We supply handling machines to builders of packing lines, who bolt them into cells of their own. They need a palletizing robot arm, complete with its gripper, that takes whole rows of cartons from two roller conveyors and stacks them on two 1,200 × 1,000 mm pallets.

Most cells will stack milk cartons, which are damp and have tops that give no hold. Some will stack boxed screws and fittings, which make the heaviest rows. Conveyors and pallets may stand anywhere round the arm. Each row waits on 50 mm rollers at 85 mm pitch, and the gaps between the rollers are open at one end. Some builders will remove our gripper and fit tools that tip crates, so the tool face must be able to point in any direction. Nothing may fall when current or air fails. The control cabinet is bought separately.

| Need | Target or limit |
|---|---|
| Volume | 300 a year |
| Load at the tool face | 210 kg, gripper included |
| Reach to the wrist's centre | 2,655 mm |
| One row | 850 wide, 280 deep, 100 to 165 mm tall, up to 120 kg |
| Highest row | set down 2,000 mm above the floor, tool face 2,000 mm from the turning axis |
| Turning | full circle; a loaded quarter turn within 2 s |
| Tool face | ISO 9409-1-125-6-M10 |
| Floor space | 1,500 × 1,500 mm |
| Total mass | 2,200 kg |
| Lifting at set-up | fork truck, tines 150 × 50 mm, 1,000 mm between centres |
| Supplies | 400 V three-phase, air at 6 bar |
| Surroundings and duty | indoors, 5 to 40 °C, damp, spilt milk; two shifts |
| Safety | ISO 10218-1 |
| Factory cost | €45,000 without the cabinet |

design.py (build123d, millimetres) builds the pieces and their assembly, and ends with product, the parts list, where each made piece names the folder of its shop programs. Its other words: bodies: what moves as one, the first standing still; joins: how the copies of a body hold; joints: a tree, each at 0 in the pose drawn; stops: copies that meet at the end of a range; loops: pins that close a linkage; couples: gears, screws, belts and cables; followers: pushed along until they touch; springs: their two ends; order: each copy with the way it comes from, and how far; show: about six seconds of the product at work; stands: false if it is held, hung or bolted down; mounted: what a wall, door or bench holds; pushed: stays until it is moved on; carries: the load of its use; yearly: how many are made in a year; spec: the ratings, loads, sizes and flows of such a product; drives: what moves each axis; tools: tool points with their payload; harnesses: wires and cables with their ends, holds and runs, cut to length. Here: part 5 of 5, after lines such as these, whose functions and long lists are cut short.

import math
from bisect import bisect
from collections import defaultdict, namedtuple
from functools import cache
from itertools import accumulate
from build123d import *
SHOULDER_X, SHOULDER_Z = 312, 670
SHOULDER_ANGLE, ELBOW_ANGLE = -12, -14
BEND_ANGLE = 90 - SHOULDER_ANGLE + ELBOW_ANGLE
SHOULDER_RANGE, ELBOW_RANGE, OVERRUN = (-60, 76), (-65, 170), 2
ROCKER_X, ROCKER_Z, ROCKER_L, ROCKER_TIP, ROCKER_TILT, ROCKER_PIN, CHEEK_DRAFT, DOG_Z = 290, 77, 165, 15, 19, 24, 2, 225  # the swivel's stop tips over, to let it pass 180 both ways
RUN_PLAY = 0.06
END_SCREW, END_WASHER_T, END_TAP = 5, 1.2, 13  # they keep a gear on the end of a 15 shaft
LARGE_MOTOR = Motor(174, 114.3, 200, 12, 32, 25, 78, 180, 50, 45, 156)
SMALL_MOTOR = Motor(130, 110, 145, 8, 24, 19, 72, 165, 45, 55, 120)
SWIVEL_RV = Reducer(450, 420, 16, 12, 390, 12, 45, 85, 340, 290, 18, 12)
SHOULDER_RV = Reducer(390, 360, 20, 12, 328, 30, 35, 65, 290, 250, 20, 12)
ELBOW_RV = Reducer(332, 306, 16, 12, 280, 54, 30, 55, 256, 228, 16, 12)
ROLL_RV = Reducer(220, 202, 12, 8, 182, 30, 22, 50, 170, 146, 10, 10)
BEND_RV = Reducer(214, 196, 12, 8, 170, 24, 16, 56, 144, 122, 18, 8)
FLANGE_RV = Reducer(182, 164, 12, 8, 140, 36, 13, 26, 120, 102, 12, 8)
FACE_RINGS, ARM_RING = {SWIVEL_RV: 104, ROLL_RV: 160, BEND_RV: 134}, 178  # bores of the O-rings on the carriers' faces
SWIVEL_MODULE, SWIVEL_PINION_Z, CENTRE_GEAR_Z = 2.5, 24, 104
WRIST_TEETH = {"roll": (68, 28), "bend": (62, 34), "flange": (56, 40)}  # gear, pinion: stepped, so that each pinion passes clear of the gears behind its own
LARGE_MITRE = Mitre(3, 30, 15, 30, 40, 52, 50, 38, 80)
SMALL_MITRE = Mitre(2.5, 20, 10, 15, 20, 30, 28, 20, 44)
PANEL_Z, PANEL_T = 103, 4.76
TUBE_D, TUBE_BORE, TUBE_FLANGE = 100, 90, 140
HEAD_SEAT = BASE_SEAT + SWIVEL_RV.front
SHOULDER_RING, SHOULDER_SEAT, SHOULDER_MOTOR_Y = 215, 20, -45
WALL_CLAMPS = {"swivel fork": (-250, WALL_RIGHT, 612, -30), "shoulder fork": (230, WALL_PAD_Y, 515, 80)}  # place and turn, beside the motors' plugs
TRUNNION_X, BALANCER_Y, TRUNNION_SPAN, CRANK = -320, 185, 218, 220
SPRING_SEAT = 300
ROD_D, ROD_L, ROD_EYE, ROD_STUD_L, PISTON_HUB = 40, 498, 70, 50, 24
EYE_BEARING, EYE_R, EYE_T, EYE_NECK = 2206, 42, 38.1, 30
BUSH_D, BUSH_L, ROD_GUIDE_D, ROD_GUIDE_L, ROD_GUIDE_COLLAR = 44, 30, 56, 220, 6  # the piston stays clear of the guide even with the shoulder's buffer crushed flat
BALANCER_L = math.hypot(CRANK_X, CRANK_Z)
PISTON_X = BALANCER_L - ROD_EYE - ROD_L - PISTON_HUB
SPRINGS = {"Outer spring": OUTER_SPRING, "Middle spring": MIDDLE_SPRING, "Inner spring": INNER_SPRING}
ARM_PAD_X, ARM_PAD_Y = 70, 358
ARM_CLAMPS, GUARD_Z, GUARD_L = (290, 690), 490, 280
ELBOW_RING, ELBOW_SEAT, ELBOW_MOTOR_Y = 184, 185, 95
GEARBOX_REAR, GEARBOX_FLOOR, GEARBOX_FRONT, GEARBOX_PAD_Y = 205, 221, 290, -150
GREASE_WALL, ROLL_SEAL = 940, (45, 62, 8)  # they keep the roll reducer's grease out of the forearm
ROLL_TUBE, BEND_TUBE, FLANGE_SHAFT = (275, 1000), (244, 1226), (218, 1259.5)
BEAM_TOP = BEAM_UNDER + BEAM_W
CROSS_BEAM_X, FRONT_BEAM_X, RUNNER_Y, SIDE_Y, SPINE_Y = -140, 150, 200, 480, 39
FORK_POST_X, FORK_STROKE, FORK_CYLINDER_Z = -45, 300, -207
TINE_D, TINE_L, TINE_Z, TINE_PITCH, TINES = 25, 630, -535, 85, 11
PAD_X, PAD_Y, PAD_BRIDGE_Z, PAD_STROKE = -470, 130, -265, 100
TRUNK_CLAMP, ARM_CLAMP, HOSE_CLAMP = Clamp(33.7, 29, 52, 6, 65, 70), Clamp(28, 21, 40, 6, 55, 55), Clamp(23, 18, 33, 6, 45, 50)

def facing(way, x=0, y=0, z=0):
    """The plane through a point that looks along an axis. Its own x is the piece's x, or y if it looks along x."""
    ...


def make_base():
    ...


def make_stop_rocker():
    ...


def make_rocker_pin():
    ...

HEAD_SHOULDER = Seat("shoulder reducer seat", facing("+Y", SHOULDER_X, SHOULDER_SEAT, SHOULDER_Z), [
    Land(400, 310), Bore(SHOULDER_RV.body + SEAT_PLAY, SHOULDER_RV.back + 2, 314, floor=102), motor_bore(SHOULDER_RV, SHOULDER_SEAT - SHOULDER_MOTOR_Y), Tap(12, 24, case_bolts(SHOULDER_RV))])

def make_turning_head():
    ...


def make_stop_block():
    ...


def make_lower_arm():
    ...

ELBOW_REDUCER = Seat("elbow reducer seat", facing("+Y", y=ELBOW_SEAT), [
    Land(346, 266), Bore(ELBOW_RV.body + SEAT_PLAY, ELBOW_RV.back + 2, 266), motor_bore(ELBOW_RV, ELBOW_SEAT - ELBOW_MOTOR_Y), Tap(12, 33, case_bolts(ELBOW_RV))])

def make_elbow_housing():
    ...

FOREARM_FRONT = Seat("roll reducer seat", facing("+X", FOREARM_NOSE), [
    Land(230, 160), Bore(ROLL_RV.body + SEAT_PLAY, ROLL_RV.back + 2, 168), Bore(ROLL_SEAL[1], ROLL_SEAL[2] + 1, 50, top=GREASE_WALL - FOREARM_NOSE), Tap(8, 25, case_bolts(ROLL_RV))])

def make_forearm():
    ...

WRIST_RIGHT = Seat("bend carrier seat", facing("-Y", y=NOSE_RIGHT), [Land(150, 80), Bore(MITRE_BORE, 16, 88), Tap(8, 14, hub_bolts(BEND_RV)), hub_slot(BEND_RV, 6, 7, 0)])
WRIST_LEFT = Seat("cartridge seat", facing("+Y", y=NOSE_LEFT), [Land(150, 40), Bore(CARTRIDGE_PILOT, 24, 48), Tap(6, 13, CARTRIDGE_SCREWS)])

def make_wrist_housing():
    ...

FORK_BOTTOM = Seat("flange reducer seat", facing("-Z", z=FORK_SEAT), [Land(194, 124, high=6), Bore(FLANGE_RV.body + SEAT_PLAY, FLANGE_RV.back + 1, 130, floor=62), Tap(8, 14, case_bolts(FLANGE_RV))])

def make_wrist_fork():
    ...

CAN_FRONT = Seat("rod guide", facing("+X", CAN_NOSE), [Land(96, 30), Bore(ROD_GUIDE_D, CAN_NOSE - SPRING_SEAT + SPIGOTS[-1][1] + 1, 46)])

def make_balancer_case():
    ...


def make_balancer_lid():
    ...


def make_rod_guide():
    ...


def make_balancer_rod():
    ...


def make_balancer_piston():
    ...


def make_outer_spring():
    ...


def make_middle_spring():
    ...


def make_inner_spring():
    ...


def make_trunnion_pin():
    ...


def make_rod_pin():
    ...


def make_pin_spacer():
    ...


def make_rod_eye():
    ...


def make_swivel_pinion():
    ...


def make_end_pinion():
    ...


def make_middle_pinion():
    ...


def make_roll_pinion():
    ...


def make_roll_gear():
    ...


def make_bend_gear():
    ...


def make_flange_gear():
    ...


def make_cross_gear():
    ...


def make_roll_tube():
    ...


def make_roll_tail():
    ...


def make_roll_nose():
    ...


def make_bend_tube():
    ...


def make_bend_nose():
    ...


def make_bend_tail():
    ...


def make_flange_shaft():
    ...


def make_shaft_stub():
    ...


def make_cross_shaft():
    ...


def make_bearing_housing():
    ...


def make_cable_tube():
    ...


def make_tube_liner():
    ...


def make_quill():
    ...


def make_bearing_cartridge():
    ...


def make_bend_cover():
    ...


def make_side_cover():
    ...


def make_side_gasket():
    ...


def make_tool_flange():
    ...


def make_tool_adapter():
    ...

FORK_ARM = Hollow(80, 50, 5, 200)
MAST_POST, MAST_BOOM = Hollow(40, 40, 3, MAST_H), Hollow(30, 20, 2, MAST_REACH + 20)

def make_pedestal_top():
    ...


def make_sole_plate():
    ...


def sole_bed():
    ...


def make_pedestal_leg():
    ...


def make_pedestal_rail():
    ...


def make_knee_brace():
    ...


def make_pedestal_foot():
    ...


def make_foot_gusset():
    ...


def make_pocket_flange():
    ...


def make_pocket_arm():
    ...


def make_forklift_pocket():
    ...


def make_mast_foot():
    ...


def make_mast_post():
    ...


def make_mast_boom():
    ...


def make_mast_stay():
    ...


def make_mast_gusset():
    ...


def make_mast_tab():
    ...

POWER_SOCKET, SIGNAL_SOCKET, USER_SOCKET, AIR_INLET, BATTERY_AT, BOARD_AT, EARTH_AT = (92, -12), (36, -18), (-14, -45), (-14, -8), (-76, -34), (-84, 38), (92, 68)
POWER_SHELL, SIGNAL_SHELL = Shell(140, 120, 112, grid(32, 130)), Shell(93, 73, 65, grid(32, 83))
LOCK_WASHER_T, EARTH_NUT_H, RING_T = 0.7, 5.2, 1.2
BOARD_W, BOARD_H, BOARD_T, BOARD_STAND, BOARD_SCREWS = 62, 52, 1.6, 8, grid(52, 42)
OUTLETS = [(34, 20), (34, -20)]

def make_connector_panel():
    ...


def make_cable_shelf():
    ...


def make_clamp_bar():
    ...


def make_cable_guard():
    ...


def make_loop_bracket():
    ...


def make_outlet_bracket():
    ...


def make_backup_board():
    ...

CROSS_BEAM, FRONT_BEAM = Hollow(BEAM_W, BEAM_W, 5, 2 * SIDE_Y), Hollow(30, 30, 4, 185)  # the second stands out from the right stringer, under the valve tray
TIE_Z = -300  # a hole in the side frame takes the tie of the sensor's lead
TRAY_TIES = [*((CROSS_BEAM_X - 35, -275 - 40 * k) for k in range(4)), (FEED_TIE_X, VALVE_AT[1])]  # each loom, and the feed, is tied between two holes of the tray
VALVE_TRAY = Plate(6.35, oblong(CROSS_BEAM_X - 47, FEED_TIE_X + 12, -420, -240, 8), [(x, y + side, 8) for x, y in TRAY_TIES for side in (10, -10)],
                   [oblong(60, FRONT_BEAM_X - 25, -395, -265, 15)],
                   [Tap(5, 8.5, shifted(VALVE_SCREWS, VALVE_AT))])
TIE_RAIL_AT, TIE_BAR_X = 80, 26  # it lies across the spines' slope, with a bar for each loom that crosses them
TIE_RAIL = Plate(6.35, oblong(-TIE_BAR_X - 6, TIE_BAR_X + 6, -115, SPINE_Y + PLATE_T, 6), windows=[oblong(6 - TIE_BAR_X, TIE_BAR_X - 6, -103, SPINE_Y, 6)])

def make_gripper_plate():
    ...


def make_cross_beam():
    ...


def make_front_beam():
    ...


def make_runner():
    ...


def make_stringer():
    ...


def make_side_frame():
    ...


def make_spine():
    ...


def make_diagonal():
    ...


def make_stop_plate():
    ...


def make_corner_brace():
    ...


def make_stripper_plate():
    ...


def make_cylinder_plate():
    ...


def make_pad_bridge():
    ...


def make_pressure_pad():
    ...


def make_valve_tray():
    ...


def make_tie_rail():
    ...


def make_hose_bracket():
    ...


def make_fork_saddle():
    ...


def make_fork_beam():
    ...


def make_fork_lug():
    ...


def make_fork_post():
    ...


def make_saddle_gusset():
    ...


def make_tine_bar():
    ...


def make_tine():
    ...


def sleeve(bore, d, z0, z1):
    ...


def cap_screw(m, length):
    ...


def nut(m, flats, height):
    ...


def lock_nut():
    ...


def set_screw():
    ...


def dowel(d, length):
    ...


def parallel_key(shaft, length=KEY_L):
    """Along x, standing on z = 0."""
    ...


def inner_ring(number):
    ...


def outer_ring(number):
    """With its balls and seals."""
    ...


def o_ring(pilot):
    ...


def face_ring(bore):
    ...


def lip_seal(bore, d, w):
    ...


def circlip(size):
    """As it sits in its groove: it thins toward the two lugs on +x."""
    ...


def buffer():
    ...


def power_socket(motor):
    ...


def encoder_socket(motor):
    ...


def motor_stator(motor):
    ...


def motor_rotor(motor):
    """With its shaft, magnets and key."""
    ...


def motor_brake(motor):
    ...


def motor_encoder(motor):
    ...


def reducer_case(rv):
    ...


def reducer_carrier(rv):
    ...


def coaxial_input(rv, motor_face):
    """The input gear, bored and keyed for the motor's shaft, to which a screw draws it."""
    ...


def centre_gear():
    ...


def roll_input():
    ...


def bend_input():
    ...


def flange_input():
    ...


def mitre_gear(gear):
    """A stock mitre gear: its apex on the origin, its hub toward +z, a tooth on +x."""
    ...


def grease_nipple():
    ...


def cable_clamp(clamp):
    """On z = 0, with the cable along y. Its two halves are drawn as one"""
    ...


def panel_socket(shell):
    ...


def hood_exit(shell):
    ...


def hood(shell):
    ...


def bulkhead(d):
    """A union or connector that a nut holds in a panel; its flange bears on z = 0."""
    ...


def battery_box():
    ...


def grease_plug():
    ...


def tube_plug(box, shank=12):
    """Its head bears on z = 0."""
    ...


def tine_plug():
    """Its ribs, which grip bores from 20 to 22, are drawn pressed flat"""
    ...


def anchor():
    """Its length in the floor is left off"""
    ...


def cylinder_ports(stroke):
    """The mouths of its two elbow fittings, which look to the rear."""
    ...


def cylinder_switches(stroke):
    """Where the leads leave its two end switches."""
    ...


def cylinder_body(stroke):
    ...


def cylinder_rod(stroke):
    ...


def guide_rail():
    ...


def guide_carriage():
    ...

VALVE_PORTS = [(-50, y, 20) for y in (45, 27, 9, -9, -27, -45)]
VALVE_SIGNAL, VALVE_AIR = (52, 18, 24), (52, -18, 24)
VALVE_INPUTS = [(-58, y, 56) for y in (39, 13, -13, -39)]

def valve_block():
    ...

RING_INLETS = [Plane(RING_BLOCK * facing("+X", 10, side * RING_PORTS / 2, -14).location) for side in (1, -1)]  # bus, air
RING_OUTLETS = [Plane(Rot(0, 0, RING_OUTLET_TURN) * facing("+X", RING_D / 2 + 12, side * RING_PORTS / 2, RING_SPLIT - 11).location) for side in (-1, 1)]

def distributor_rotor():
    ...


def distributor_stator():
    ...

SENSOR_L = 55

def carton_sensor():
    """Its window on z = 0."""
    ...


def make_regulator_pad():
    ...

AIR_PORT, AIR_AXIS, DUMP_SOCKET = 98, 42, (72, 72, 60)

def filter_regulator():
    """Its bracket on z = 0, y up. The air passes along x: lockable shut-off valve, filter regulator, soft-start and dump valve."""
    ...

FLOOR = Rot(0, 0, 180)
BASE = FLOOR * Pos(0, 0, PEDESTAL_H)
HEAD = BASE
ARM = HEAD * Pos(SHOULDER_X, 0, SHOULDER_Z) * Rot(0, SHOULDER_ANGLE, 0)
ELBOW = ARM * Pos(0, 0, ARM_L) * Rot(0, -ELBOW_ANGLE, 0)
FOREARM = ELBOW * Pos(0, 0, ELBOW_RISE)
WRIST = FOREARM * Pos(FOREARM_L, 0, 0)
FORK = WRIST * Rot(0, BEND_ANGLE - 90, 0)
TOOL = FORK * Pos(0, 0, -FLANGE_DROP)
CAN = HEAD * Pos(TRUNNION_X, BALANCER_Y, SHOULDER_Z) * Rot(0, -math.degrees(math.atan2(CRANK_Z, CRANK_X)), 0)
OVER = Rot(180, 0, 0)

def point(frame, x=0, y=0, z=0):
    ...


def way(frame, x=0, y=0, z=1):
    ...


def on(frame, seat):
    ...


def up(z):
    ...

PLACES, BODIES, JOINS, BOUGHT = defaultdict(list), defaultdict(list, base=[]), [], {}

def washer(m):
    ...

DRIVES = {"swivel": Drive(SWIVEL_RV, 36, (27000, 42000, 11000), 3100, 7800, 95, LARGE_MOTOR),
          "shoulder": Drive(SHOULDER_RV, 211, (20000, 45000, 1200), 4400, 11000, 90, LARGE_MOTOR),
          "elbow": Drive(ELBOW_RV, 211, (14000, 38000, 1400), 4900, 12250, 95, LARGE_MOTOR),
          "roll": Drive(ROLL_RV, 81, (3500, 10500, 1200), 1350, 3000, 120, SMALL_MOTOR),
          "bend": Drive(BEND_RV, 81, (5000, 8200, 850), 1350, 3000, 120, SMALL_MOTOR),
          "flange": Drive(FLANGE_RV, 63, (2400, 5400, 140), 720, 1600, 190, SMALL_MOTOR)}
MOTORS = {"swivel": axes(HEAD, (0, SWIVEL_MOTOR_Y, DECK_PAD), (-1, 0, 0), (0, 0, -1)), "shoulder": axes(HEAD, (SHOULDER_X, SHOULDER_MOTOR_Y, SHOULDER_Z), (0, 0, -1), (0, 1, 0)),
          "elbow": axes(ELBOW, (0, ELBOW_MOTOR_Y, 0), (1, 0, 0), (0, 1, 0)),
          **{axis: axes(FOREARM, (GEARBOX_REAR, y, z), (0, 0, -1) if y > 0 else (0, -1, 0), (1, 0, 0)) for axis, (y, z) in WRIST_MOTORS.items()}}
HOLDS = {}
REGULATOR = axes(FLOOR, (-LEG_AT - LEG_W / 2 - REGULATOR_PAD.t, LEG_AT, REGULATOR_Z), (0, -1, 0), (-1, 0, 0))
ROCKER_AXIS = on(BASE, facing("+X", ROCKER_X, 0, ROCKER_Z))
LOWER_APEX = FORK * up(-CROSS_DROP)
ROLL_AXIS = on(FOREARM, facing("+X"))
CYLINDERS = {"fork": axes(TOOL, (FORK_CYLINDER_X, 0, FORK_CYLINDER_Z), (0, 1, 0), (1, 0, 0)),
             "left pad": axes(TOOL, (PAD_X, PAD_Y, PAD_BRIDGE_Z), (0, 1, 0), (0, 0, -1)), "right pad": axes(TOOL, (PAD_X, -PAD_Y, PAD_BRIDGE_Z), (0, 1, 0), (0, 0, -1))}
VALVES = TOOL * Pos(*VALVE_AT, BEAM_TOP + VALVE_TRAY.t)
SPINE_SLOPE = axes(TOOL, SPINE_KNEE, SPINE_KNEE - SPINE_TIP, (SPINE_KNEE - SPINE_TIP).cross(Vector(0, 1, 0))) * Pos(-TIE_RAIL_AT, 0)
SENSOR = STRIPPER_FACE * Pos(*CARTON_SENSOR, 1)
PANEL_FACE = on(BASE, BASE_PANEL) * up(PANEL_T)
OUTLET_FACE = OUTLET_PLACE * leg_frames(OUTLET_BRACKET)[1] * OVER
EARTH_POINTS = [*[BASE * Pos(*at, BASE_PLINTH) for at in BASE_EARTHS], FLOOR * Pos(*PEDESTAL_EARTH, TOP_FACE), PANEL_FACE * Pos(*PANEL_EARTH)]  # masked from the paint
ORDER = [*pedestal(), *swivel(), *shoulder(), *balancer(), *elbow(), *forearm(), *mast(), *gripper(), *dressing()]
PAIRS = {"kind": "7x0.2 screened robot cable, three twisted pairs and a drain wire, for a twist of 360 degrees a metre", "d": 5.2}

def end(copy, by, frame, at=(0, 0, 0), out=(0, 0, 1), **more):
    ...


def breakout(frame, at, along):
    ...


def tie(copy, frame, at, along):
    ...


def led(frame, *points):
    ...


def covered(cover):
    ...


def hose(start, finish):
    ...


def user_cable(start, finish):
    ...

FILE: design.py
def arm_harness():
    """It is made up on the panel and drawn in with it; the motors are plugged once it is clamped."""
    inward, laid, ends, wires, cables = (0, 0, -1), HOLDS["axis"]["after"], {}, [], []
    for k, (axis, drive) in enumerate(DRIVES.items()):
        large, name, j = drive.motor is LARGE_MOTOR, f"{axis.title()} motor ", f"J{k + 1}"
        power, encoder = f"{axis} power", f"{axis} encoder"
        ends[power] = end(name + "stator-1", "M40 6" if large else "M23 6", on(MOTORS[axis], power_socket(drive.motor)), keyed=f"insert turned to position {k + 1}", after=laid)
        ends[encoder] = end(name + "encoder-1", "M12 8", on(MOTORS[axis], encoder_socket(drive.motor)), keyed=f"sleeve marked {j}", after=laid)
        size, amps = ("6", 18) if large else ("1.5", 7)
        for pin, (core, colour) in enumerate((("U", "brown"), ("V", "black"), ("W", "grey"), ("PE", "green-yellow")), 1):
            wires.append([core if core == "PE" else f"{j} {core}", f"power.{4 * k + pin}", f"{power}.{pin}", f"{size} mm2 {colour} torsion flex 600 V", 0 if core == "PE" else amps])
        for pin, (core, colour) in enumerate((("BK+", "red"), ("BK-", "blue")), 1):
            wires.append([f"{j} {core}", f"power.{24 + 2 * k + pin}", f"{power}.{4 + pin}", f"0.5 mm2 {colour} torsion flex 600 V", 1.2])
        cores = [(f"{j} {core}", colour) for core, colour in (("5V", "red"), ("0V", "black"), ("DATA+", "green"), ("DATA-", "yellow"))] + [(f"BAT{k + 1}", "brown"), ("GND", "white"), (f"{j} SCREEN", "grey")]
        sources = [f"signal.{4 * k + pin}" for pin in (1, 2, 3, 4)] + [f"backup.{2 * k + pin}" for pin in (1, 2)] + [f"signal.{27 + k}"]
        wires += [[net, source, f"strip.{7 * k + pin}", f"0.25 mm2 {colour} flex", 0.2] for pin, ((net, colour), source) in enumerate(zip(cores, sources), 1)]
        cables.append({**PAIRS, "from": "strip", "to": encoder, "cores": [[net, str(7 * k + pin), str(pin), colour, 0.2] for pin, (net, colour) in enumerate(cores, 1)]})
    angled = {"shoulder power": way(HEAD, 0, 1, 0), "shoulder encoder": way(HEAD, -0.7, 1, 0), "elbow power": way(ELBOW, 0, -1, 0.2), "roll power": way(ELBOW, 1, -0.1, 0),
              "roll encoder": way(ELBOW, 1, -0.6, 0), "bend power": way(ELBOW, 1, 0, -0.6), "bend encoder": way(ELBOW, 1, 0, -1), "flange power": way(ELBOW, 1, 0, 0.6), "flange encoder": way(ELBOW, 1, 0, 1)}
    for plug, toward in angled.items():
        ends[plug]["exit"] = toward
    wires += [["PE", "power.45", "earth.1", "6 mm2 green-yellow flex"], ["LEVEL", "signal.25", "backup.13", "0.25 mm2 violet flex"], ["GND", "signal.26", "backup.14", "0.25 mm2 white flex"]]
    # Only pins 1-12 of the power socket bear 40 A; 13-24 bear 16 and 25-36 bear 10
    ends |= {"power": end("Connector panel-1", "heavy-duty 45", PANEL_FACE, (*POWER_SOCKET, -12), inward, drawn="Power socket-1", amps=40, keyed="coding pins"),
             "signal": end("Connector panel-1", "heavy-duty 42", PANEL_FACE, (*SIGNAL_SOCKET, -12), inward, drawn="Signal socket-1", amps=10, keyed="coding pins"),
             "user": end("User socket-2", "M12 8", PANEL_FACE, (*USER_SOCKET, -18), inward), "air": end("Air union-2", "fitting", PANEL_FACE, (*AIR_INLET, -18), inward),
             "earth": end("Earth stud-1", "ring M6", PANEL_FACE, (*EARTH_AT, -PANEL_T - LOCK_WASHER_T - EARTH_NUT_H), (-1, -0.3, 0), row=way(PANEL_FACE, *inward)),
             "backup": {"board": "Backup board-1", "ref": "J2"}, "strip": {"by": "strip", **breakout(BASE, (-392, 26, 116), (-1, 0.1, 0.2))},
             "outlet": end("User socket-1", "M12 8", OUTLET_FACE, (*OUTLETS[0], -18), inward, keyed="sleeve marked EE"),
             "outlet air": end("Air union-1", "fitting", OUTLET_FACE, (*OUTLETS[1], -18), inward)}
    holds = {name: HOLDS[name] for name in ("shelf", "axis", *WALL_CLAMPS, "deck", "low", "high", "loop", "side", "lower fork", "roll feed")}
    sleeved, twisted, thin, ducted, wide = (covered(cover) for cover in ("grey sleeve", "twisted", "conduit 12", "conduit 17", "conduit 21"))
    runs = [sleeved("power", 240, "shelf"), ["power", 175, *led(BASE, (-385, 80, 90), (-400, 55, 55)), "earth"],
            twisted("signal", 55, "strip"), twisted("backup", 160, "strip"), ["strip", 175, "shelf"], ["user", 190, "shelf"], ["air", 215, "shelf"],
            sleeved("shelf", 825, *led(BASE, (-130, 0, 48), (-45, 0, 48), (0, 0, 110), (0, 0, 220), (0, 0, 400)), "axis"),
            ducted("axis", 355, *led(HEAD, (-22, -32, 690), (-95, -56, 706), (-190, -50, 680)), "swivel fork"),
            ducted("swivel fork", 235, *led(HEAD, (-288, -66, 556), (-280, -135, 545)), "swivel power"), ["swivel fork", 335, *led(HEAD, (-285, -110, 575), (-240, -190, 620)), "swivel encoder"],
            ducted("axis", 390, *led(HEAD, (32, -40, 700), (85, -60, 660), (135, -60, 555)), "shoulder fork"),
            ducted("shoulder fork", 170, "shoulder power"), ["shoulder fork", 285, *led(HEAD, (275, -100, 535), (262, -190, 552)), "shoulder encoder"],
            sleeved("axis", 590, *led(HEAD, (-10, -2, 690), (32, 32, 706), (80, 52, 640), (70, 62, 535), (66, 115, 468), (85, 195, 442)), "deck"),
            sleeved("deck", 720, *led(HEAD, (210, 340, 440), (320, 375, 500), (375, 378, 640), (355, 374, 810)), "low"), sleeved("low", ARM_CLAMPS[1] - ARM_CLAMPS[0] + 6, *led(ARM, (ARM_PAD_X - 24, 379, 570)), "high"),
            sleeved("high", 900, *led(ARM, (125, 400, 790), (210, 485, 920)), *led(ELBOW, (245, 530, 60), (235, 460, 220), (228, 320, 292)), "loop"),
            sleeved("loop", 665, *led(ELBOW, (295, 178, 292), (355, 120, 262), (380, 80, 165), (385, 0, 122), (380, -105, 160), (335, -168, 205)), "side"),
            thin("side", 200, "bend power"), ["side", 300, *led(ELBOW, (150, -152, 226), (70, -158, 236)), "bend encoder"],
            thin("side", 195, "flange power"), ["side", 300, *led(ELBOW, (150, -152, 216), (70, -158, 212)), "flange encoder"],
            ["side", 225, *led(ELBOW, (195, -205, 195), (180, -218, 150)), "outlet"], ["side", 250, *led(ELBOW, (200, -212, 185), (200, -222, 115)), "outlet air"],
            wide("side", 192, *led(ELBOW, (178, -170, 183)), "lower fork"),
            ducted("lower fork", 145, "elbow power"), ["lower fork", 115, "elbow encoder"],
            ducted("lower fork", 330, *led(ELBOW, (180, -130, 36), (190, -65, 36), (188, -11, 36)), "roll feed"),
            thin("roll feed", 150, "roll power"), ["roll feed", 260, *led(ELBOW, (140, 22, 162), (70, 28, 175)), "roll encoder"]]
    return {"name": "Arm", "after": "Screw M3x14-1", "ends": ends, "holds": holds, "runs": runs, "wires": wires, "cables": [*cables, user_cable("user", "outlet"), hose("air", "outlet air")]}


def battery_lead():
    return {"name": "Battery", "after": "Screw M3x14-1",
            "ends": {"cells": end("Battery box-1", "lead", PANEL_FACE, (*BATTERY_AT, -30), (0, 0, -1)), "board": {"board": "Backup board-1", "ref": "J1"}},
            "runs": [{"via": ["cells", 85, "board"], "cover": "twisted"}], "wires": [["CELLS", "cells.1", "board.1", "AWG24 red", 0.01], ["GND", "cells.2", "board.2", "AWG24 black", 0.01]]}


def ring_ends(copy, ports):
    return {name: end(copy, by, on(TOOL, port)) for name, by, port in zip(("ring", "ring air"), ("M12 8", "fitting"), ports)}


def tool_harness():
    """It ends on the distributor's stator, so that it follows roll and bend only."""
    ends = {"outlet": end("User socket-1", "M12 8", OUTLET_FACE, (*OUTLETS[0], 16)), "outlet air": end("Air union-1", "fitting", OUTLET_FACE, (*OUTLETS[1], 16)),
            **ring_ends("Distributor stator-1", RING_INLETS)}
    holds = {name: HOLDS[name] for name in ("mouth", "mast", "wrist")}
    ducted = covered("conduit 17")
    runs = [["outlet", 95, "mouth"], ["outlet air", 135, "mouth"], ducted("mouth", 1150, *led(ELBOW, (570, -100, 45), (660, 85, 10), (810, 135, 130), (923, 110, 310), (995, 20, 500)), "mast"),
            ducted("mast", 1420, *led(WRIST, (20, 5, 315), (240, 25, 280), (410, 65, 220), (445, 100, 120), (385, 130, -10), (260, 160, -100)), "wrist"), ["wrist", 95, "ring"], ["wrist", 135, "ring air"]]
    return {"name": "Tool", "ends": ends, "holds": holds, "runs": runs, "cables": [user_cable("outlet", "ring"), hose("outlet air", "ring air")]}


def tray_tie(k, rise):
    return tie("Valve tray-1", TOOL, (*TRAY_TIES[k], BEAM_TOP + VALVE_TRAY.t + rise), (-1, 0, 0))


def valve_feed():
    ends = {**ring_ends("Distributor rotor-1", RING_OUTLETS),
            "valves": end("Valve block-1", "M12 8", VALVES, VALVE_SIGNAL, (1, 0, 0)), "valve air": end("Valve block-1", "fitting", VALVES, VALVE_AIR, (1, 0, 0))}
    runs = [["ring", 325, *led(TOOL, (255, -230, -6)), "tail"], ["ring air", 390, *led(TOOL, (275, -215, -6)), "tail"], ["tail", 105, "valves"], ["tail", 145, "valve air"]]
    return {"name": "Valve feed", "ends": ends, "holds": {"tail": tray_tie(4, 6)}, "runs": runs, "cables": [user_cable("ring", "valves"), hose("ring air", "valve air")]}


BARRELS = {"fork": ("Fork cylinder-1", FORK_STROKE), "left pad": ("Pad cylinder-1", PAD_STROKE), "right pad": ("Pad cylinder-2", PAD_STROKE)}


def sensor_lead(start, net, pin):
    return {"kind": "3x0.14 sensor cable", "from": start, "to": "input", "cores": [["TOOL 24V", "1", "1", "brown", 0.03], ["TOOL 0V", "3", "3", "blue", 0.03], [net, "4", pin, "black", 0.01]]}


def valve_input(k):
    return end("Valve block-1", "M12 5", VALVES, VALVE_INPUTS[k], (-1, 0, 0), keyed=f"sleeve marked X{k + 1}")


def cylinder_loom(name, holds, runs):
    """A cylinder's two hoses and the leads of its two switches, which share a plug."""
    k, (barrel, stroke) = list(BARRELS).index(name), BARRELS[name]
    ends = {"input": valve_input(k)}
    for side, spigot, port, switch in zip(("front", "rear"), VALVE_PORTS[2 * k:], cylinder_ports(stroke), cylinder_switches(stroke)):
        ends |= {f"{side} valve": end("Valve block-1", "fitting", VALVES, spigot, (-1, 0, 0)), f"{side} port": end(barrel, "fitting", CYLINDERS[name], port, (0, 0, -1)),
                 f"{side} switch": end(barrel, "lead", CYLINDERS[name], switch, (0, 1, 0))}
    return {"name": f"{name.capitalize()} loom", "after": "Valve block-1", "ends": ends, "holds": holds, "runs": runs,
            "cables": [hose("front valve", "front port"), hose("rear valve", "rear port"), sensor_lead("front switch", f"{name.upper()} OUT", "4"), sensor_lead("rear switch", f"{name.upper()} IN", "2")]}


def gripper_looms():
    """Each in a spiral wrap, tied to the valve tray and, on its way, to the rail, a spine or its cylinder"""
    wrapped = covered("spiral")
    rail = lambda side, y: tie("Tie rail-1", SPINE_SLOPE, (side * TIE_BAR_X, y, TIE_RAIL.t + 10), (0, 1, 0))
    barrel = lambda name: tie(BARRELS[name][0], CYLINDERS[name], (-31, 14, -130), (0, 0, 1))
    fan = [["input", 108, "tray"], ["front valve", 132, "tray"], ["rear valve", 136, "tray"]]
    return [cylinder_loom("fork", {"tray": tray_tie(0, 10), "rail": rail(1, -70), "rear": tie("Spine-2", TOOL, (-420, -33, -116), (-1, 0, -0.1))},
                          [*fan, wrapped("tray", 265, *led(TOOL, (-245, -225, -15)), "rail"), ["rail", 265, *led(TOOL, (-262, -15, -45), (-235, 15, -115)), "front port"],
                           ["rail", 235, *led(TOOL, (-255, -20, -45)), "front switch"], wrapped("rail", 260, *led(TOOL, (-280, -10, -48), (-315, 15, -92)), "rear"),
                           ["rear", 240, *led(TOOL, (-530, -18, -108), (-565, 0, -138)), "rear port"], ["rear", 90, "rear switch"]]),
            cylinder_loom("left pad", {"tray": tray_tie(1, 10), "rail": rail(-1, -85), "over": rail(-1, 22), "barrel": barrel("left pad")},
                          [*fan, wrapped("tray", 320, *led(TOOL, (-285, -250, -20)), "rail"), wrapped("rail", 108, "over"),
                           ["over", 255, *led(TOOL, (-350, 115, -30), (-400, 140, -5)), "rear port"], ["over", 190, "rear switch"],
                           wrapped("over", 215, *led(TOOL, (-372, 88, -62)), "barrel"), ["barrel", 110, "front port"], ["barrel", 130, *led(TOOL, (-410, 125, -195)), "front switch"]]),
            cylinder_loom("right pad", {"tray": tray_tie(2, 10), "branch": breakout(TOOL, (-375, -225, -45), (-1, 0.8, -0.2)), "barrel": barrel("right pad")},
                          [*fan, wrapped("tray", 256, "branch"), ["branch", 170, *led(TOOL, (-415, -150, -10)), "rear port"], ["branch", 140, "rear switch"],
                           wrapped("branch", 155, "barrel"), ["barrel", 110, "front port"], ["barrel", 130, *led(TOOL, (-410, -135, -195)), "front switch"]])]


def carton_lead():
    return {"name": "Carton sensor", "ends": {"input": valve_input(3), "sensor": end("Carton sensor-1", "M12 4", SENSOR, (0, 0, SENSOR_L))}, "cables": [sensor_lead("sensor", "CARTON", "4")],
            "holds": {"tie": tie("Side frame-2", TOOL, (-180, 2 - SIDE_Y, TIE_Z), (0, 0, 1)), "tray": tray_tie(3, 2.5)},
            "runs": [["sensor", 255, *led(TOOL, (-190, -430, -425)), "tie", 330, *led(TOOL, (-215, -420, -60)), "tray", 110, "input"]]}


def earth_straps():
    outs = [(-1, 0.1, 0), (-1, 0, 0), (0, -1, 0), (1, 0.3, 0)]
    rings = [end(f"Earth screw-{k}", "ring M6", at * up(LOCK_WASHER_T), out=out, row=way(at)) for k, (at, out) in enumerate(zip(EARTH_POINTS, outs), 1)]
    return [{"name": f"Earth strap {name}", "after": "Earth screw-4", "ends": {"a": a, "b": b}, "runs": [["a", length, *led(BASE, *points), "b"]], "wires": [["PE", "a.1", "b.1", "6 mm2 green-yellow flex"]]}
            for name, a, b, length, points in (("base", rings[3], rings[0], 215, [(-462, 148, 20), (-425, 185, 40)]), ("pedestal", rings[1], rings[2], 128, [(-405, 228, 18)]))]


def supply_lines():
    """Down the pedestal's back, and on along the floor to the cabinet."""
    floor = lambda y: {"by": "open", "at": point(FLOOR, -790, y, 16), "out": way(FLOOR, 1, -0.3, 0)}
    down = lambda y, bow: led(BASE, (-545, y, -60), (-535, y + bow, -300), (-535, y + 120, -540), (-570, y + 150, -900))
    lines = [(f"robot {kind.lower()} cable", d, end(f"{kind} socket-1", f"heavy-duty {pins}", PANEL_FACE * Pos(*at), hood_exit(shell), (0, 1, 0), drawn=f"{kind} hood-1", amps=amps), at[0])
             for kind, d, at, shell, pins, amps in (("Power", 26, POWER_SOCKET, POWER_SHELL, 45, 40), ("Signal", 16, SIGNAL_SOCKET, SIGNAL_SHELL, 42, 10))]
    lines.append(("sensor cable", 6, end("User socket-2", "M12 8", PANEL_FACE, (*USER_SOCKET, 16)), USER_SOCKET[0]))
    air = {"name": "Air supply", "cables": [hose("regulator", "panel")],
           "ends": {"regulator": end("Filter regulator-1", "fitting", REGULATOR, (AIR_PORT, 0, AIR_AXIS), (1, 0, 0)), "panel": end("Air union-2", "fitting", PANEL_FACE, (*AIR_INLET, 16))},
           "runs": [["regulator", 760, *led(BASE, (-575, 220, -310), (-580, -10, -170), (-560, -35, 20)), "panel"]]}
    main = {"name": "Air main", "cables": [{**hose("works", "inlet"), "d": 12}], "runs": [["works", 850, *led(FLOOR, (-600, 590, 90), (-545, 600, 520)), "inlet"]],
            "ends": {"works": floor(640), "inlet": end("Filter regulator-1", "fitting", REGULATOR, (-AIR_PORT, 0, AIR_AXIS), (-1, 0, 0))}}
    dump = {"name": "Dump valve", "ends": {"cabinet": floor(365), "coil": end("Filter regulator-1", "M12 4", REGULATOR, DUMP_SOCKET)},
            "runs": [["cabinet", 820, *led(FLOOR, (-680, 340, 110), (-665, 338, 620)), "coil"]],
            "cables": [{"kind": "2x0.5 cable", "from": "cabinet", "to": "coil", "cores": [["DUMP 24V", "1", "4", "brown", 0.1], ["DUMP 0V", "2", "3", "blue", 0.1]]}]}
    return [air, main, dump, *({"name": kind.capitalize(), "ends": {"robot": plug, "cabinet": floor(y + 215)}, "runs": [["robot", 1385 if d < 10 else 1265, *down(y, 50), "cabinet"]],
                    "cables": [{"kind": kind, "d": d, "from": "robot", "to": "cabinet"}]} for kind, d, plug, y in lines)]


HARNESSES = [arm_harness(), battery_lead(), tool_harness(), valve_feed(), *gripper_looms(), carton_lead(), *earth_straps(), *supply_lines()]


def copies(piece, shape):
    return [place * shape for place in PLACES[piece]]


if __name__ == "__main__":
    assembly = Compound(children=[
        *copies("Pedestal top", make_pedestal_top()),  # Pedestal top
        *copies("Pedestal leg", make_pedestal_leg()),  # Pedestal leg
        *copies("Pedestal rail", make_pedestal_rail()),  # Pedestal rail
        *copies("Knee brace", make_knee_brace()),  # Knee brace
        *copies("Pedestal foot", make_pedestal_foot()),  # Pedestal foot
        *copies("Foot gusset", make_foot_gusset()),  # Foot gusset
        *copies("Regulator pad", make_regulator_pad()),  # Regulator pad
        *copies("Sole plate", make_sole_plate()),  # Sole plate
        *copies("Turning head", make_turning_head()),  # Turning head
        *copies("Cable tube", make_cable_tube()),  # Cable tube
        *copies("Base", make_base()),  # Base
        *copies("Tube liner", make_tube_liner()),  # Tube liner
        *copies("Stop rocker", make_stop_rocker()),  # Stop rocker
        *copies("Rocker pin", make_rocker_pin()),  # Rocker pin
        *copies("Stop block", make_stop_block()),  # Stop block
        *copies("Pocket flange", make_pocket_flange()),  # Pocket flange
        *copies("Pocket arm", make_pocket_arm()),  # Pocket arm
        *copies("Forklift pocket", make_forklift_pocket()),  # Forklift pocket
        *copies("Clamp bar", make_clamp_bar()),  # Clamp bar
        *copies("Swivel pinion", make_swivel_pinion()),  # Swivel pinion
        *copies("Lower arm", make_lower_arm()),  # Lower arm
        *copies("Balancer rod", make_balancer_rod()),  # Balancer rod
        *copies("Balancer piston", make_balancer_piston()),  # Balancer piston
        *copies("Balancer case", make_balancer_case()),  # Balancer case
        *copies("Rod guide", make_rod_guide()),  # Rod guide
        *copies("Outer spring", make_outer_spring()),  # Outer spring
        *copies("Middle spring", make_middle_spring()),  # Middle spring
        *copies("Inner spring", make_inner_spring()),  # Inner spring
        *copies("Balancer lid", make_balancer_lid()),  # Balancer lid
        *copies("Trunnion pin", make_trunnion_pin()),  # Trunnion pin
        *copies("Rod pin", make_rod_pin()),  # Rod pin
        *copies("Rod eye", make_rod_eye()),  # Rod eye
        *copies("Pin spacer", make_pin_spacer()),  # Pin spacer
        *copies("Elbow housing", make_elbow_housing()),  # Elbow housing
        *copies("Forearm", make_forearm()),  # Forearm
        *copies("Bend tube", make_bend_tube()),  # Bend tube
        *copies("Bend tail", make_bend_tail()),  # Bend tail
        *copies("Bend nose", make_bend_nose()),  # Bend nose
        *copies("Quill", make_quill()),  # Quill
        *copies("Flange shaft", make_flange_shaft()),  # Flange shaft
        *copies("Shaft stub", make_shaft_stub()),  # Shaft stub
        *copies("Wrist housing", make_wrist_housing()),  # Wrist housing
        *copies("Wrist fork", make_wrist_fork()),  # Wrist fork
        *copies("Bend cover", make_bend_cover()),  # Bend cover
        *copies("Bearing cartridge", make_bearing_cartridge()),  # Bearing cartridge
        *copies("Cross shaft", make_cross_shaft()),  # Cross shaft
        *copies("Cross gear", make_cross_gear()),  # Cross gear
        *copies("Side gasket", make_side_gasket()),  # Side gasket
        *copies("Side cover", make_side_cover()),  # Side cover
        *copies("Tool flange", make_tool_flange()),  # Tool flange
        *copies("Roll tube", make_roll_tube()),  # Roll tube
        *copies("Roll nose", make_roll_nose()),  # Roll nose
        *copies("Roll tail", make_roll_tail()),  # Roll tail
        *copies("Bearing housing", make_bearing_housing()),  # Bearing housing
        *copies("Roll gear", make_roll_gear()),  # Roll gear
        *copies("Bend gear", make_bend_gear()),  # Bend gear
        *copies("Flange gear", make_flange_gear()),  # Flange gear
        *copies("End pinion", make_end_pinion()),  # End pinion
        *copies("Middle pinion", make_middle_pinion()),  # Middle pinion
        *copies("Roll pinion", make_roll_pinion()),  # Roll pinion
        *copies("Mast foot", make_mast_foot()),  # Mast foot
        *copies("Mast post", make_mast_post()),  # Mast post
        *copies("Mast boom", make_mast_boom()),  # Mast boom
        *copies("Mast stay", make_mast_stay()),  # Mast stay
        *copies("Mast gusset", make_mast_gusset()),  # Mast gusset
        *copies("Mast tab", make_mast_tab()),  # Mast tab
        *copies("Cross beam", make_cross_beam()),  # Cross beam
        *copies("Runner", make_runner()),  # Runner
        *copies("Stringer", make_stringer()),  # Stringer
        *copies("Front beam", make_front_beam()),  # Front beam
        *copies("Gripper plate", make_gripper_plate()),  # Gripper plate
        *copies("Spine", make_spine()),  # Spine
        *copies("Cylinder plate", make_cylinder_plate()),  # Cylinder plate
        *copies("Side frame", make_side_frame()),  # Side frame
        *copies("Diagonal", make_diagonal()),  # Diagonal
        *copies("Pad bridge", make_pad_bridge()),  # Pad bridge
        *copies("Stop plate", make_stop_plate()),  # Stop plate
        *copies("Corner brace", make_corner_brace()),  # Corner brace
        *copies("Stripper plate", make_stripper_plate()),  # Stripper plate
        *copies("Valve tray", make_valve_tray()),  # Valve tray
        *copies("Tie rail", make_tie_rail()),  # Tie rail
        *copies("Hose bracket", make_hose_bracket()),  # Hose bracket
        *copies("Fork beam", make_fork_beam()),  # Fork beam
        *copies("Fork saddle", make_fork_saddle()),  # Fork saddle
        *copies("Saddle gusset", make_saddle_gusset()),  # Saddle gusset
        *copies("Fork lug", make_fork_lug()),  # Fork lug
        *copies("Fork post", make_fork_post()),  # Fork post
        *copies("Tine bar", make_tine_bar()),  # Tine bar
        *copies("Tine", make_tine()),  # Tine

        *copies("Pressure pad", make_pressure_pad()),  # Pressure pad
        *copies("Tool adapter", make_tool_adapter()),  # Tool adapter
        *copies("Loop bracket", make_loop_bracket()),  # Loop bracket
        *copies("Outlet bracket", make_outlet_bracket()),  # Outlet bracket
        *copies("Connector panel", make_connector_panel()),  # Connector panel
        *copies("Cable shelf", make_cable_shelf()),  # Cable shelf
        *copies("Backup board", make_backup_board()),  # Backup board
        *copies("Cable guard", make_cable_guard()),  # Cable guard
        *copies("Floor anchor", anchor()),  # Floor anchor
        *copies("Sole bed", sole_bed()),  # Sole bed
        *copies("Filter regulator", filter_regulator()),  # Filter regulator
        *copies("Tube seal", lip_seal(TUBE_D, 120, 12)),  # Tube seal
        *copies("Roll seal", lip_seal(*ROLL_SEAL)),  # Roll seal
        *copies("Buffer", buffer()),  # Buffer
        *copies("Swivel reducer case", reducer_case(SWIVEL_RV)),  # Swivel reducer case
        *copies("Swivel reducer carrier", reducer_carrier(SWIVEL_RV)),  # Swivel reducer carrier
        *copies("Swivel reducer input", centre_gear()),  # Swivel reducer input
        *copies("O ring 386", o_ring(SWIVEL_RV.body)),  # O ring 386
        *copies("O ring 104", face_ring(FACE_RINGS[SWIVEL_RV])),  # O ring 104
        *copies("Dowel 10x20", dowel(10, 20)),  # Dowel 10x20
        *copies("Dowel 6x12", dowel(6, 12)),  # Dowel 6x12
        *copies("Dowel 16x32", dowel(16, 32)),  # Dowel 16x32
        *copies("Grease plug", grease_plug()),  # Grease plug
        *copies("Washer M20", washer(20)),  # Washer M20
        *copies("Pocket arm plug", tube_plug(FORK_ARM)),  # Pocket arm plug
        *copies("Trunk clamp", cable_clamp(TRUNK_CLAMP)),  # Trunk clamp
        *copies("Harness clamp", cable_clamp(ARM_CLAMP)),  # Harness clamp
        *copies("Swivel motor stator", motor_stator(LARGE_MOTOR)),  # Swivel motor stator
        *copies("Swivel motor rotor", motor_rotor(LARGE_MOTOR)),  # Swivel motor rotor
        *copies("Swivel motor brake", motor_brake(LARGE_MOTOR)),  # Swivel motor brake
        *copies("Swivel motor encoder", motor_encoder(LARGE_MOTOR)),  # Swivel motor encoder
        *copies("O ring 110", o_ring(LARGE_MOTOR.pilot)),  # O ring 110
        *copies("Shaft end washer", sleeve(8.4, 40, 0, 3)),  # Shaft end washer
        *copies("Shoulder reducer case", reducer_case(SHOULDER_RV)),  # Shoulder reducer case
        *copies("Shoulder reducer carrier", reducer_carrier(SHOULDER_RV)),  # Shoulder reducer carrier
        *copies("Shoulder reducer input", coaxial_input(SHOULDER_RV, SHOULDER_MOTOR_Y - SHOULDER_SEAT)),  # Shoulder reducer input
        *copies("O ring 324", o_ring(SHOULDER_RV.body)),  # O ring 324
        *copies("Shoulder motor stator", motor_stator(LARGE_MOTOR)),  # Shoulder motor stator
        *copies("Shoulder motor rotor", motor_rotor(LARGE_MOTOR)),  # Shoulder motor rotor
        *copies("Shoulder motor brake", motor_brake(LARGE_MOTOR)),  # Shoulder motor brake
        *copies("Shoulder motor encoder", motor_encoder(LARGE_MOTOR)),  # Shoulder motor encoder
        *copies("O ring 178", o_ring(ROLL_RV.body)),  # O ring 178
        *copies("Bearing 2206 inner ring", inner_ring(EYE_BEARING)),  # Bearing 2206 inner ring
        *copies("Bearing 2206 outer ring", outer_ring(EYE_BEARING)),  # Bearing 2206 outer ring
        *copies("Rod stud", dowel(20, ROD_STUD_L)),  # Rod stud
        *copies("Grease nipple", grease_nipple()),  # Grease nipple
        *copies("Bush", sleeve(ROD_D + RUN_PLAY, BUSH_D, 0, BUSH_L)),  # Bush
        *copies("Elbow reducer case", reducer_case(ELBOW_RV)),  # Elbow reducer case
        *copies("Elbow reducer carrier", reducer_carrier(ELBOW_RV)),  # Elbow reducer carrier
        *copies("Elbow reducer input", coaxial_input(ELBOW_RV, ELBOW_MOTOR_Y - ELBOW_SEAT)),  # Elbow reducer input
        *copies("O ring 276", o_ring(ELBOW_RV.body)),  # O ring 276
        *copies("Elbow motor stator", motor_stator(LARGE_MOTOR)),  # Elbow motor stator
        *copies("Elbow motor rotor", motor_rotor(LARGE_MOTOR)),  # Elbow motor rotor
        *copies("Elbow motor brake", motor_brake(LARGE_MOTOR)),  # Elbow motor brake
        *copies("Elbow motor encoder", motor_encoder(LARGE_MOTOR)),  # Elbow motor encoder
        *copies("Bearing 6006 inner ring", inner_ring(6006)),  # Bearing 6006 inner ring
        *copies("Bearing 6006 outer ring", outer_ring(6006)),  # Bearing 6006 outer ring
        *copies("Key 8x5", parallel_key(45)),  # Key 8x5
        *copies("Large mitre gear", mitre_gear(LARGE_MITRE)),  # Large mitre gear
        *copies("Set screw", set_screw()),  # Set screw
        *copies("Bearing 6002 inner ring", inner_ring(6002)),  # Bearing 6002 inner ring
        *copies("Bearing 6002 outer ring", outer_ring(6002)),  # Bearing 6002 outer ring
        *copies("Small mitre gear", mitre_gear(SMALL_MITRE)),  # Small mitre gear
        *copies("Gear washer", sleeve(5.3, 20, 0, END_WASHER_T)),  # Gear washer
        *copies("Roll reducer case", reducer_case(ROLL_RV)),  # Roll reducer case
        *copies("Roll reducer carrier", reducer_carrier(ROLL_RV)),  # Roll reducer carrier
        *copies("Roll reducer input", roll_input()),  # Roll reducer input
        *copies("O ring 160", face_ring(FACE_RINGS[ROLL_RV])),  # O ring 160
        *copies("Bend reducer case", reducer_case(BEND_RV)),  # Bend reducer case
        *copies("Bend reducer carrier", reducer_carrier(BEND_RV)),  # Bend reducer carrier
        *copies("Bend reducer input", bend_input()),  # Bend reducer input
        *copies("O ring 166", o_ring(BEND_RV.body)),  # O ring 166
        *copies("O ring 134", face_ring(FACE_RINGS[BEND_RV])),  # O ring 134
        *copies("Flange reducer case", reducer_case(FLANGE_RV)),  # Flange reducer case
        *copies("Flange reducer carrier", reducer_carrier(FLANGE_RV)),  # Flange reducer carrier
        *copies("Flange reducer input", flange_input()),  # Flange reducer input
        *copies("O ring 136", o_ring(FLANGE_RV.body)),  # O ring 136
        *copies("Bearing 6818 inner ring", inner_ring(6818)),  # Bearing 6818 inner ring
        *copies("Bearing 6818 outer ring", outer_ring(6818)),  # Bearing 6818 outer ring
        *copies("Bearing 6009 inner ring", inner_ring(6009)),  # Bearing 6009 inner ring
        *copies("Bearing 6009 outer ring", outer_ring(6009)),  # Bearing 6009 outer ring
        *copies("Bearing 6908 inner ring", inner_ring(6908)),  # Bearing 6908 inner ring
        *copies("Bearing 6908 outer ring", outer_ring(6908)),  # Bearing 6908 outer ring
        *copies("Bearing 6804 inner ring", inner_ring(6804)),  # Bearing 6804 inner ring
        *copies("Bearing 6804 outer ring", outer_ring(6804)),  # Bearing 6804 outer ring
        *copies("Circlip 30", circlip(30)),  # Circlip 30
        *copies("Circlip 32", circlip(32)),  # Circlip 32
        *copies("Circlip 55", circlip(55)),  # Circlip 55
        *copies("Circlip 62", circlip(62)),  # Circlip 62
        *copies("Circlip 115", circlip(115)),  # Circlip 115
        *copies("Flange motor stator", motor_stator(SMALL_MOTOR)),  # Flange motor stator
        *copies("Flange motor rotor", motor_rotor(SMALL_MOTOR)),  # Flange motor rotor
        *copies("Flange motor brake", motor_brake(SMALL_MOTOR)),  # Flange motor brake
        *copies("Flange motor encoder", motor_encoder(SMALL_MOTOR)),  # Flange motor encoder
        *copies("O ring 106", o_ring(SMALL_MOTOR.pilot)),  # O ring 106
        *copies("Bend motor stator", motor_stator(SMALL_MOTOR)),  # Bend motor stator
        *copies("Bend motor rotor", motor_rotor(SMALL_MOTOR)),  # Bend motor rotor
        *copies("Bend motor brake", motor_brake(SMALL_MOTOR)),  # Bend motor brake
        *copies("Bend motor encoder", motor_encoder(SMALL_MOTOR)),  # Bend motor encoder
        *copies("Roll motor stator", motor_stator(SMALL_MOTOR)),  # Roll motor stator
        *copies("Roll motor rotor", motor_rotor(SMALL_MOTOR)),  # Roll motor rotor
        *copies("Roll motor brake", motor_brake(SMALL_MOTOR)),  # Roll motor brake
        *copies("Roll motor encoder", motor_encoder(SMALL_MOTOR)),  # Roll motor encoder
        *copies("Mast boom plug", tube_plug(MAST_BOOM)),  # Mast boom plug
        *copies("Hose clamp", cable_clamp(HOSE_CLAMP)),  # Hose clamp
        *copies("Front beam plug", tube_plug(FRONT_BEAM)),  # Front beam plug
        *copies("Guide carriage", guide_carriage()),  # Guide carriage
        *copies("Guide rail", guide_rail()),  # Guide rail
        *copies("Fork cylinder", cylinder_body(FORK_STROKE)),  # Fork cylinder
        *copies("Fork cylinder rod", cylinder_rod(FORK_STROKE)),  # Fork cylinder rod
        *copies("Pad cylinder", cylinder_body(PAD_STROKE)),  # Pad cylinder
        *copies("Pad cylinder rod", cylinder_rod(PAD_STROKE)),  # Pad cylinder rod
        *copies("Rod nut", nut(12, 18, 6)),  # Rod nut
        *copies("Tine plug", tine_plug()),  # Tine plug
        *copies("Distributor rotor", distributor_rotor()),  # Distributor rotor
        *copies("Distributor stator", distributor_stator()),  # Distributor stator
        *copies("Valve block", valve_block()),  # Valve block
        *copies("Carton sensor", carton_sensor()),  # Carton sensor
        *copies("Sensor nut", nut(18, 24, 4)),  # Sensor nut
        *copies("Lock nut M6", lock_nut()),  # Lock nut M6
        *copies("Washer M10", washer(10)),  # Washer M10
        *copies("Washer M12", washer(12)),  # Washer M12
        *copies("Dowel 10x40", dowel(10, 40)),  # Dowel 10x40
        *copies("User socket", bulkhead(12)),  # User socket
        *copies("Air union", bulkhead(14)),  # Air union
        *copies("Panel nut", nut(16, 20, 4)),  # Panel nut
        *copies("Power socket", panel_socket(POWER_SHELL)),  # Power socket
        *copies("Signal socket", panel_socket(SIGNAL_SHELL)),  # Signal socket
        *copies("Battery box", battery_box()),  # Battery box
        *copies("Earth stud", cap_screw(6, 20)),  # Earth stud
        *copies("Earth screw", cap_screw(6, 12)),  # Earth screw
        *copies("Earth lock washer", sleeve(6.4, 11, 0, LOCK_WASHER_T)),  # Earth lock washer
        *copies("Earth nut", nut(6, 10, EARTH_NUT_H)),  # Earth nut
        *copies("Board spacer", sleeve(3.2, 6, 0, BOARD_STAND)),  # Board spacer
        *copies("Power hood", hood(POWER_SHELL)),  # Power hood
        *copies("Signal hood", hood(SIGNAL_SHELL)),  # Signal hood
        *copies("Screw M3x14", cap_screw(3, 14)),  # Screw M3x14
        *copies("Screw M4x8", cap_screw(4, 8)),  # Screw M4x8
        *copies("Screw M5x12", cap_screw(5, 12)),  # Screw M5x12
        *copies("Screw M5x20", cap_screw(5, 20)),  # Screw M5x20
        *copies("Screw M6x12", cap_screw(6, 12)),  # Screw M6x12
        *copies("Screw M6x14", cap_screw(6, 14)),  # Screw M6x14
        *copies("Screw M6x16", cap_screw(6, 16)),  # Screw M6x16
        *copies("Screw M6x20", cap_screw(6, 20)),  # Screw M6x20
        *copies("Screw M6x25", cap_screw(6, 25)),  # Screw M6x25
        *copies("Screw M6x30", cap_screw(6, 30)),  # Screw M6x30
        *copies("Screw M6x45", cap_screw(6, 45)),  # Screw M6x45
        *copies("Screw M6x50", cap_screw(6, 50)),  # Screw M6x50
        *copies("Screw M6x55", cap_screw(6, 55)),  # Screw M6x55
        *copies("Screw M6x65", cap_screw(6, 65)),  # Screw M6x65
        *copies("Screw M6x70", cap_screw(6, 70)),  # Screw M6x70
        *copies("Screw M8x16", cap_screw(8, 16)),  # Screw M8x16
        *copies("Screw M8x20", cap_screw(8, 20)),  # Screw M8x20
        *copies("Screw M8x25", cap_screw(8, 25)),  # Screw M8x25
        *copies("Screw M8x30", cap_screw(8, 30)),  # Screw M8x30
        *copies("Screw M8x40", cap_screw(8, 40)),  # Screw M8x40
        *copies("Screw M8x45", cap_screw(8, 45)),  # Screw M8x45
        *copies("Screw M8x60", cap_screw(8, 60)),  # Screw M8x60
        *copies("Screw M8x70", cap_screw(8, 70)),  # Screw M8x70
        *copies("Screw M10x45", cap_screw(10, 45)),  # Screw M10x45
        *copies("Screw M10x80", cap_screw(10, 80)),  # Screw M10x80
        *copies("Screw M12x30", cap_screw(12, 30)),  # Screw M12x30
        *copies("Screw M12x35", cap_screw(12, 35)),  # Screw M12x35
        *copies("Screw M12x50", cap_screw(12, 50)),  # Screw M12x50
        *copies("Screw M12x55", cap_screw(12, 55)),  # Screw M12x55
        *copies("Screw M12x60", cap_screw(12, 60)),  # Screw M12x60
        *copies("Screw M12x65", cap_screw(12, 65)),  # Screw M12x65
        *copies("Screw M12x90", cap_screw(12, 90)),  # Screw M12x90
        *copies("Screw M16x70", cap_screw(16, 70)),  # Screw M16x70
        *copies("Screw M20x50", cap_screw(20, 50)),  # Screw M20x50
        *copies("Screw M20x100", cap_screw(20, 100)),  # Screw M20x100
    ])

BLUE, GREY, BLACK = "#1d3fb4 paint", "#aab0b2 paint", "#1b1d20 paint"
MADE = [  # material, finish, pieces
    ("cast iron", BLACK, ["Base"]),
    ("ductile iron", BLUE, ["Turning head", "Lower arm", "Balancer case", "Balancer lid", "Wrist housing", "Wrist fork"]),
    ("ductile iron", "blackened steel", ["Balancer piston"]),
    ("aluminium A356", BLUE, ["Elbow housing", "Forearm", "Bend cover"]),  # treated to T6 before they are machined
    ("mild steel S235", GREY, ["Pedestal top", "Pedestal leg", "Pedestal rail", "Knee brace", "Pedestal foot", "Foot gusset", "Regulator pad"]),
    ("mild steel S235", BLACK, ["Pocket flange", "Pocket arm", "Forklift pocket", "Connector panel", "Hose bracket"]),
    ("mild steel S235", BLUE, ["Mast foot", "Mast post", "Mast boom", "Mast stay", "Mast gusset", "Mast tab", "Stop block", "Cable guard", "Loop bracket", "Outlet bracket", "Clamp bar"]),
    ("mild steel S235", "zinc steel", ["Cable shelf"]),
    ("mild steel S235", "blackened steel", ["Sole plate"]),
    ("structural steel S355", BLACK, ["Stop rocker"]),
    ("structural steel S355", BLUE, ["Rod eye"]),
    ("case-hardening steel 16MnCr5", "steel", ["Swivel pinion", "End pinion", "Middle pinion", "Roll pinion", "Roll gear", "Bend gear", "Flange gear", "Cross gear"]),
    ("alloy steel 42CrMo4", "steel", ["Roll tube", "Roll nose", "Roll tail", "Bend tube", "Bend nose", "Bend tail", "Flange shaft", "Shaft stub", "Cross shaft"]),
    ("alloy steel 42CrMo4", "blackened steel", ["Rod pin", "Rocker pin"]),
    ("alloy steel 42CrMo4", BLUE, ["Trunnion pin"]),
    ("steel C45", "blackened steel", ["Cable tube", "Quill", "Bearing cartridge", "Bearing housing", "Tool flange", "Rod guide", "Pin spacer"]),
    ("hardened shaft steel", "ground steel", ["Balancer rod"]),
    ("spring steel", "blackened steel", list(SPRINGS)),
    ("aluminium 6061-T6", BLUE, ["Side cover"]),
    ("aluminium 6061-T6", "aluminium", ["Tool adapter", "Gripper plate", "Cross beam", "Front beam", "Stringer", "Side frame", "Spine", "Diagonal", "Stop plate",
                                        "Corner brace", "Stripper plate", "Cylinder plate", "Pad bridge", "Valve tray", "Tie rail"]),
    ("aluminium 7075-T6", "aluminium", ["Runner"]),
    ("aluminium 5052-H32", "aluminium", ["Pressure pad"]),
    ("stainless steel 304", "stainless steel", ["Fork saddle", "Saddle gusset", "Fork beam", "Fork lug", "Fork post", "Tine bar", "Tine"]),
    ("acetal (POM)", "black plastic", ["Tube liner"]),
    ("rubber NBR", "black rubber", ["Side gasket"]),
    ("FR4", "green", ["Backup board"])]


def hinge(name, parent, child, frame, **more):
    return {"name": name, "type": "hinge", "on": parent, "moves": child, "at": point(frame), "axis": way(frame), **more}


def slide(name, parent, child, frame, travel):
    return {**hinge(name, parent, child, frame), "type": "slide", "range": travel}


def mesh(follower, driver, ratio, *between, **more):
    return {"follows": follower, "drive": driver, "ratio": ratio, "between": list(between), **more}


def reduction(follower, axis, output, sign=1):
    return mesh(follower, axis, sign * DRIVES[axis].ratio, f"{axis.title()} reducer input-1", f"{axis.title()} reducer {output}-1", unit=True)


def reach(swivel_, shoulder_, elbow_, flange=0):
    """A pose with the gripper level."""
    return {"swivel": swivel_, "shoulder": shoulder_, "elbow": elbow_, "bend": elbow_ - shoulder_, "flange": flange, "roll": 0}


LEFT = facing("+Y")
SPURS = {axis: -gear / pinion for axis, (gear, pinion) in WRIST_TEETH.items()}
SHORTEST = SHOULDER_X - TRUNNION_X - CRANK - BALANCER_L

product = {
    "name": "Six-axis palletizing robot, 210 kg, 2655 mm, on a pedestal, with a carton fork gripper",
    "yearly": 300,
    "pieces": {**{piece: {"folder": piece.lower().replace(" ", "_"), "material": material, "finish": finish} for material, finish, pieces in MADE for piece in pieces}, **BOUGHT},
    "bodies": BODIES,
    "joins": JOINS,
    "joints": [
        hinge("swivel", "base", "head", HEAD * up(HEAD_SEAT), range=[-180, 180]),
        hinge("shoulder", "head", "arm", on(HEAD, HEAD_SHOULDER), range=[limit - SHOULDER_ANGLE for limit in SHOULDER_RANGE]),
        hinge("elbow", "arm", "elbow", on(ELBOW, ELBOW_REDUCER) * OVER, range=[limit - ELBOW_ANGLE for limit in ELBOW_RANGE]),
        # The wrist is straightened for a whole turn of roll: the gripper then passes the mast, and the conduit winds once round the wrist.
        hinge("roll", "elbow", "wrist", on(FOREARM, FOREARM_FRONT), range=[-360, 360], after={"bend": -BEND_ANGLE}),
        hinge("bend", "wrist", "fork", on(WRIST, LEFT), range=[-125 - BEND_ANGLE, 125 - BEND_ANGLE]),
        hinge("flange", "fork", "flange", on(FORK, FORK_BOTTOM), range=[-360, 360]),
        slide("comb", "flange", "comb", CYLINDERS["fork"], [0, FORK_STROKE]),
        slide("pad", "flange", "pad", CYLINDERS["left pad"], [0, PAD_STROKE]),
        hinge("balancer", "head", "balancer", on(CAN, LEFT)),
        slide("balancer rod", "balancer", "balancer rod", on(CAN, CAN_FRONT), [SHORTEST - 1, SHORTEST + 232]),
        hinge("rocker", "base", "rocker", ROCKER_AXIS, range=[0, 2 * ROCKER_TILT]),
        hinge("centre gear", "head", "centre gear", HEAD * up(HEAD_SEAT)),
        *[hinge(f"{axis} rotor", "head" if axis in ("swivel", "shoulder") else "elbow", f"{axis} rotor", place) for axis, place in MOTORS.items()],
        hinge("roll tube", "elbow", "roll tube", ROLL_AXIS * up(GEARBOX_FRONT)),
        hinge("bend tube", "wrist", "bend tube", ROLL_AXIS * up(BEND_TUBE[1])),
        hinge("flange shaft", "elbow", "flange shaft", ROLL_AXIS * up(BEND_TUBE[1])),
        hinge("bend input", "wrist", "bend input", on(WRIST, WRIST_RIGHT)),
        hinge("upper cross shaft", "fork", "upper cross shaft", on(WRIST, WRIST_LEFT)),
        hinge("lower cross shaft", "fork", "lower cross shaft", on(LOWER_APEX, WRIST_LEFT)),
        hinge("flange input", "fork", "flange input", on(FORK, FORK_BOTTOM))],
    "stops": [*[{"joint": "rocker", "at": at, "between": ["Stop rocker-1", f"Buffer-{k}"]} for k, at in ((1, 0), (2, 2 * ROCKER_TILT))],
              *[{"joint": axis, "at": limit + past - drawn, "between": ["Lower arm-1", f"Buffer-{k}"]}
                for axis, limits, drawn, first in (("shoulder", SHOULDER_RANGE, SHOULDER_ANGLE, 3), ("elbow", ELBOW_RANGE, ELBOW_ANGLE, 5))
                for k, (limit, past) in enumerate(zip(limits, (-OVERRUN, OVERRUN)), first)]],
    "followers": [{"joint": "rocker", "between": ["Stop rocker-1", "Turning head-1"], "pushed": True}],  # tipped onto a buffer, it stops the swivel at 182 either way
    "loops": [{"between": ["balancer rod", "arm"], "at": point(CAN, BALANCER_L), "axis": way(CAN, 0, 1, 0)}],
    # The two mitre pairs at the wrist's centre couple its axes: the controller turns the bend tube once more for each turn of roll, and the flange shaft once more
    # for each turn of roll or of bend. Both trains are listed without that share
    "couples": [
        reduction("centre gear", "swivel", "carrier", -1),
        mesh("swivel rotor", "centre gear", CENTRE_GEAR_Z / SWIVEL_PINION_Z, "Swivel pinion-1", "Swivel reducer input-1"),
        reduction("shoulder rotor", "shoulder", "carrier"),
        reduction("elbow rotor", "elbow", "carrier"),
        reduction("roll tube", "roll", "carrier"),
        mesh("roll rotor", "roll tube", SPURS["roll"], "Roll pinion-1", "Roll gear-1"),
        reduction("bend input", "bend", "case"),
        mesh("bend tube", "bend input", 1, "Large mitre gear-1", "Large mitre gear-2"),
        mesh("bend rotor", "bend tube", SPURS["bend"], "Middle pinion-1", "Bend gear-1"),
        reduction("flange input", "flange", "carrier"),
        mesh("lower cross shaft", "flange input", -1, "Small mitre gear-4", "Small mitre gear-2"),
        mesh("upper cross shaft", "lower cross shaft", -1, "Cross gear-1", "Cross gear-2"),
        mesh("flange shaft", "upper cross shaft", 1, "Small mitre gear-1", "Small mitre gear-3"),
        mesh("flange rotor", "flange shaft", SPURS["flange"], "End pinion-1", "Flange gear-1")],
    "springs": [{"copy": f"{name}-1", "from": ["balancer rod", point(CAN, PISTON_X + spring.step)], "to": ["balancer", point(CAN, SPRING_SEAT - spring.step)]} for name, spring in SPRINGS.items()],
    # The flange motor turns with the roll as well as with the bend
    "drives": [
        *[{"joint": axis, "by": [f"{axis.title()} motor stator-1", f"{axis.title()} motor rotor-1"], "rated": drive.rated, "peak": drive.peak, "speed": drive.speed, "brake": True,
           **({"with": {"bend": "roll", "flange": "bend"}[axis]} if axis in ("bend", "flange") else {})} for axis, drive in DRIVES.items()],
        {"joint": "comb", "by": ["Fork cylinder-1", "Fork cylinder rod-1"], "rated": 633, "peak": 754, "speed": 500},
        {"joint": "pad", "by": ["Pad cylinder-1", "Pad cylinder rod-1"], "rated": 316, "peak": 377, "speed": 300}],  # the force of both cylinders, at 1.5 bar
    "tools": [{"on": "Tool flange-1", "at": point(TOOL), "payload_kg": 210}],  # the gripper's 90 kg are part of this, which leaves 120 for cartons
    "carries": [{"on": [f"Tine-{k + 1}" for k in range(TINES)], "newtons": 1650}],  # the cartons and the pad's push
    "harnesses": HARNESSES,
    "order": ORDER,
    "show": [
        {"move": {**reach(-25, 21, 7, 65), "comb": FORK_STROKE}, "seconds": 1},
        {"move": reach(-25, 23, -1, 65), "seconds": 0.4},
        {"move": {"comb": 0}, "seconds": 0.9},
        {"move": {"pad": 55}, "seconds": 0.2},
        {"move": {**reach(-25, 20, 22, 65), "roll": 12}, "seconds": 0.6},
        {"move": reach(92, 20, 20, 2), "seconds": 1.9},
        {"move": reach(92, 66, 8, 2), "seconds": 0.9},
        {"move": {"comb": FORK_STROKE, "pad": 0}, "seconds": 0.9},
        {"move": reach(92, 20, 20, 2), "seconds": 0.8},
        {"move": {**reach(0, 0, 0), "comb": 0}, "seconds": 1.5}],
    "stands": False,
    "mounted": [f"{piece}-{k + 1}" for piece in ("Pedestal foot", "Floor anchor") for k in range(len(PLACES[piece]))],
    "spec": {"grams": 1914000, "volts": 400, "mates": [["Tool flange-1", "PCD 125"]]},
}
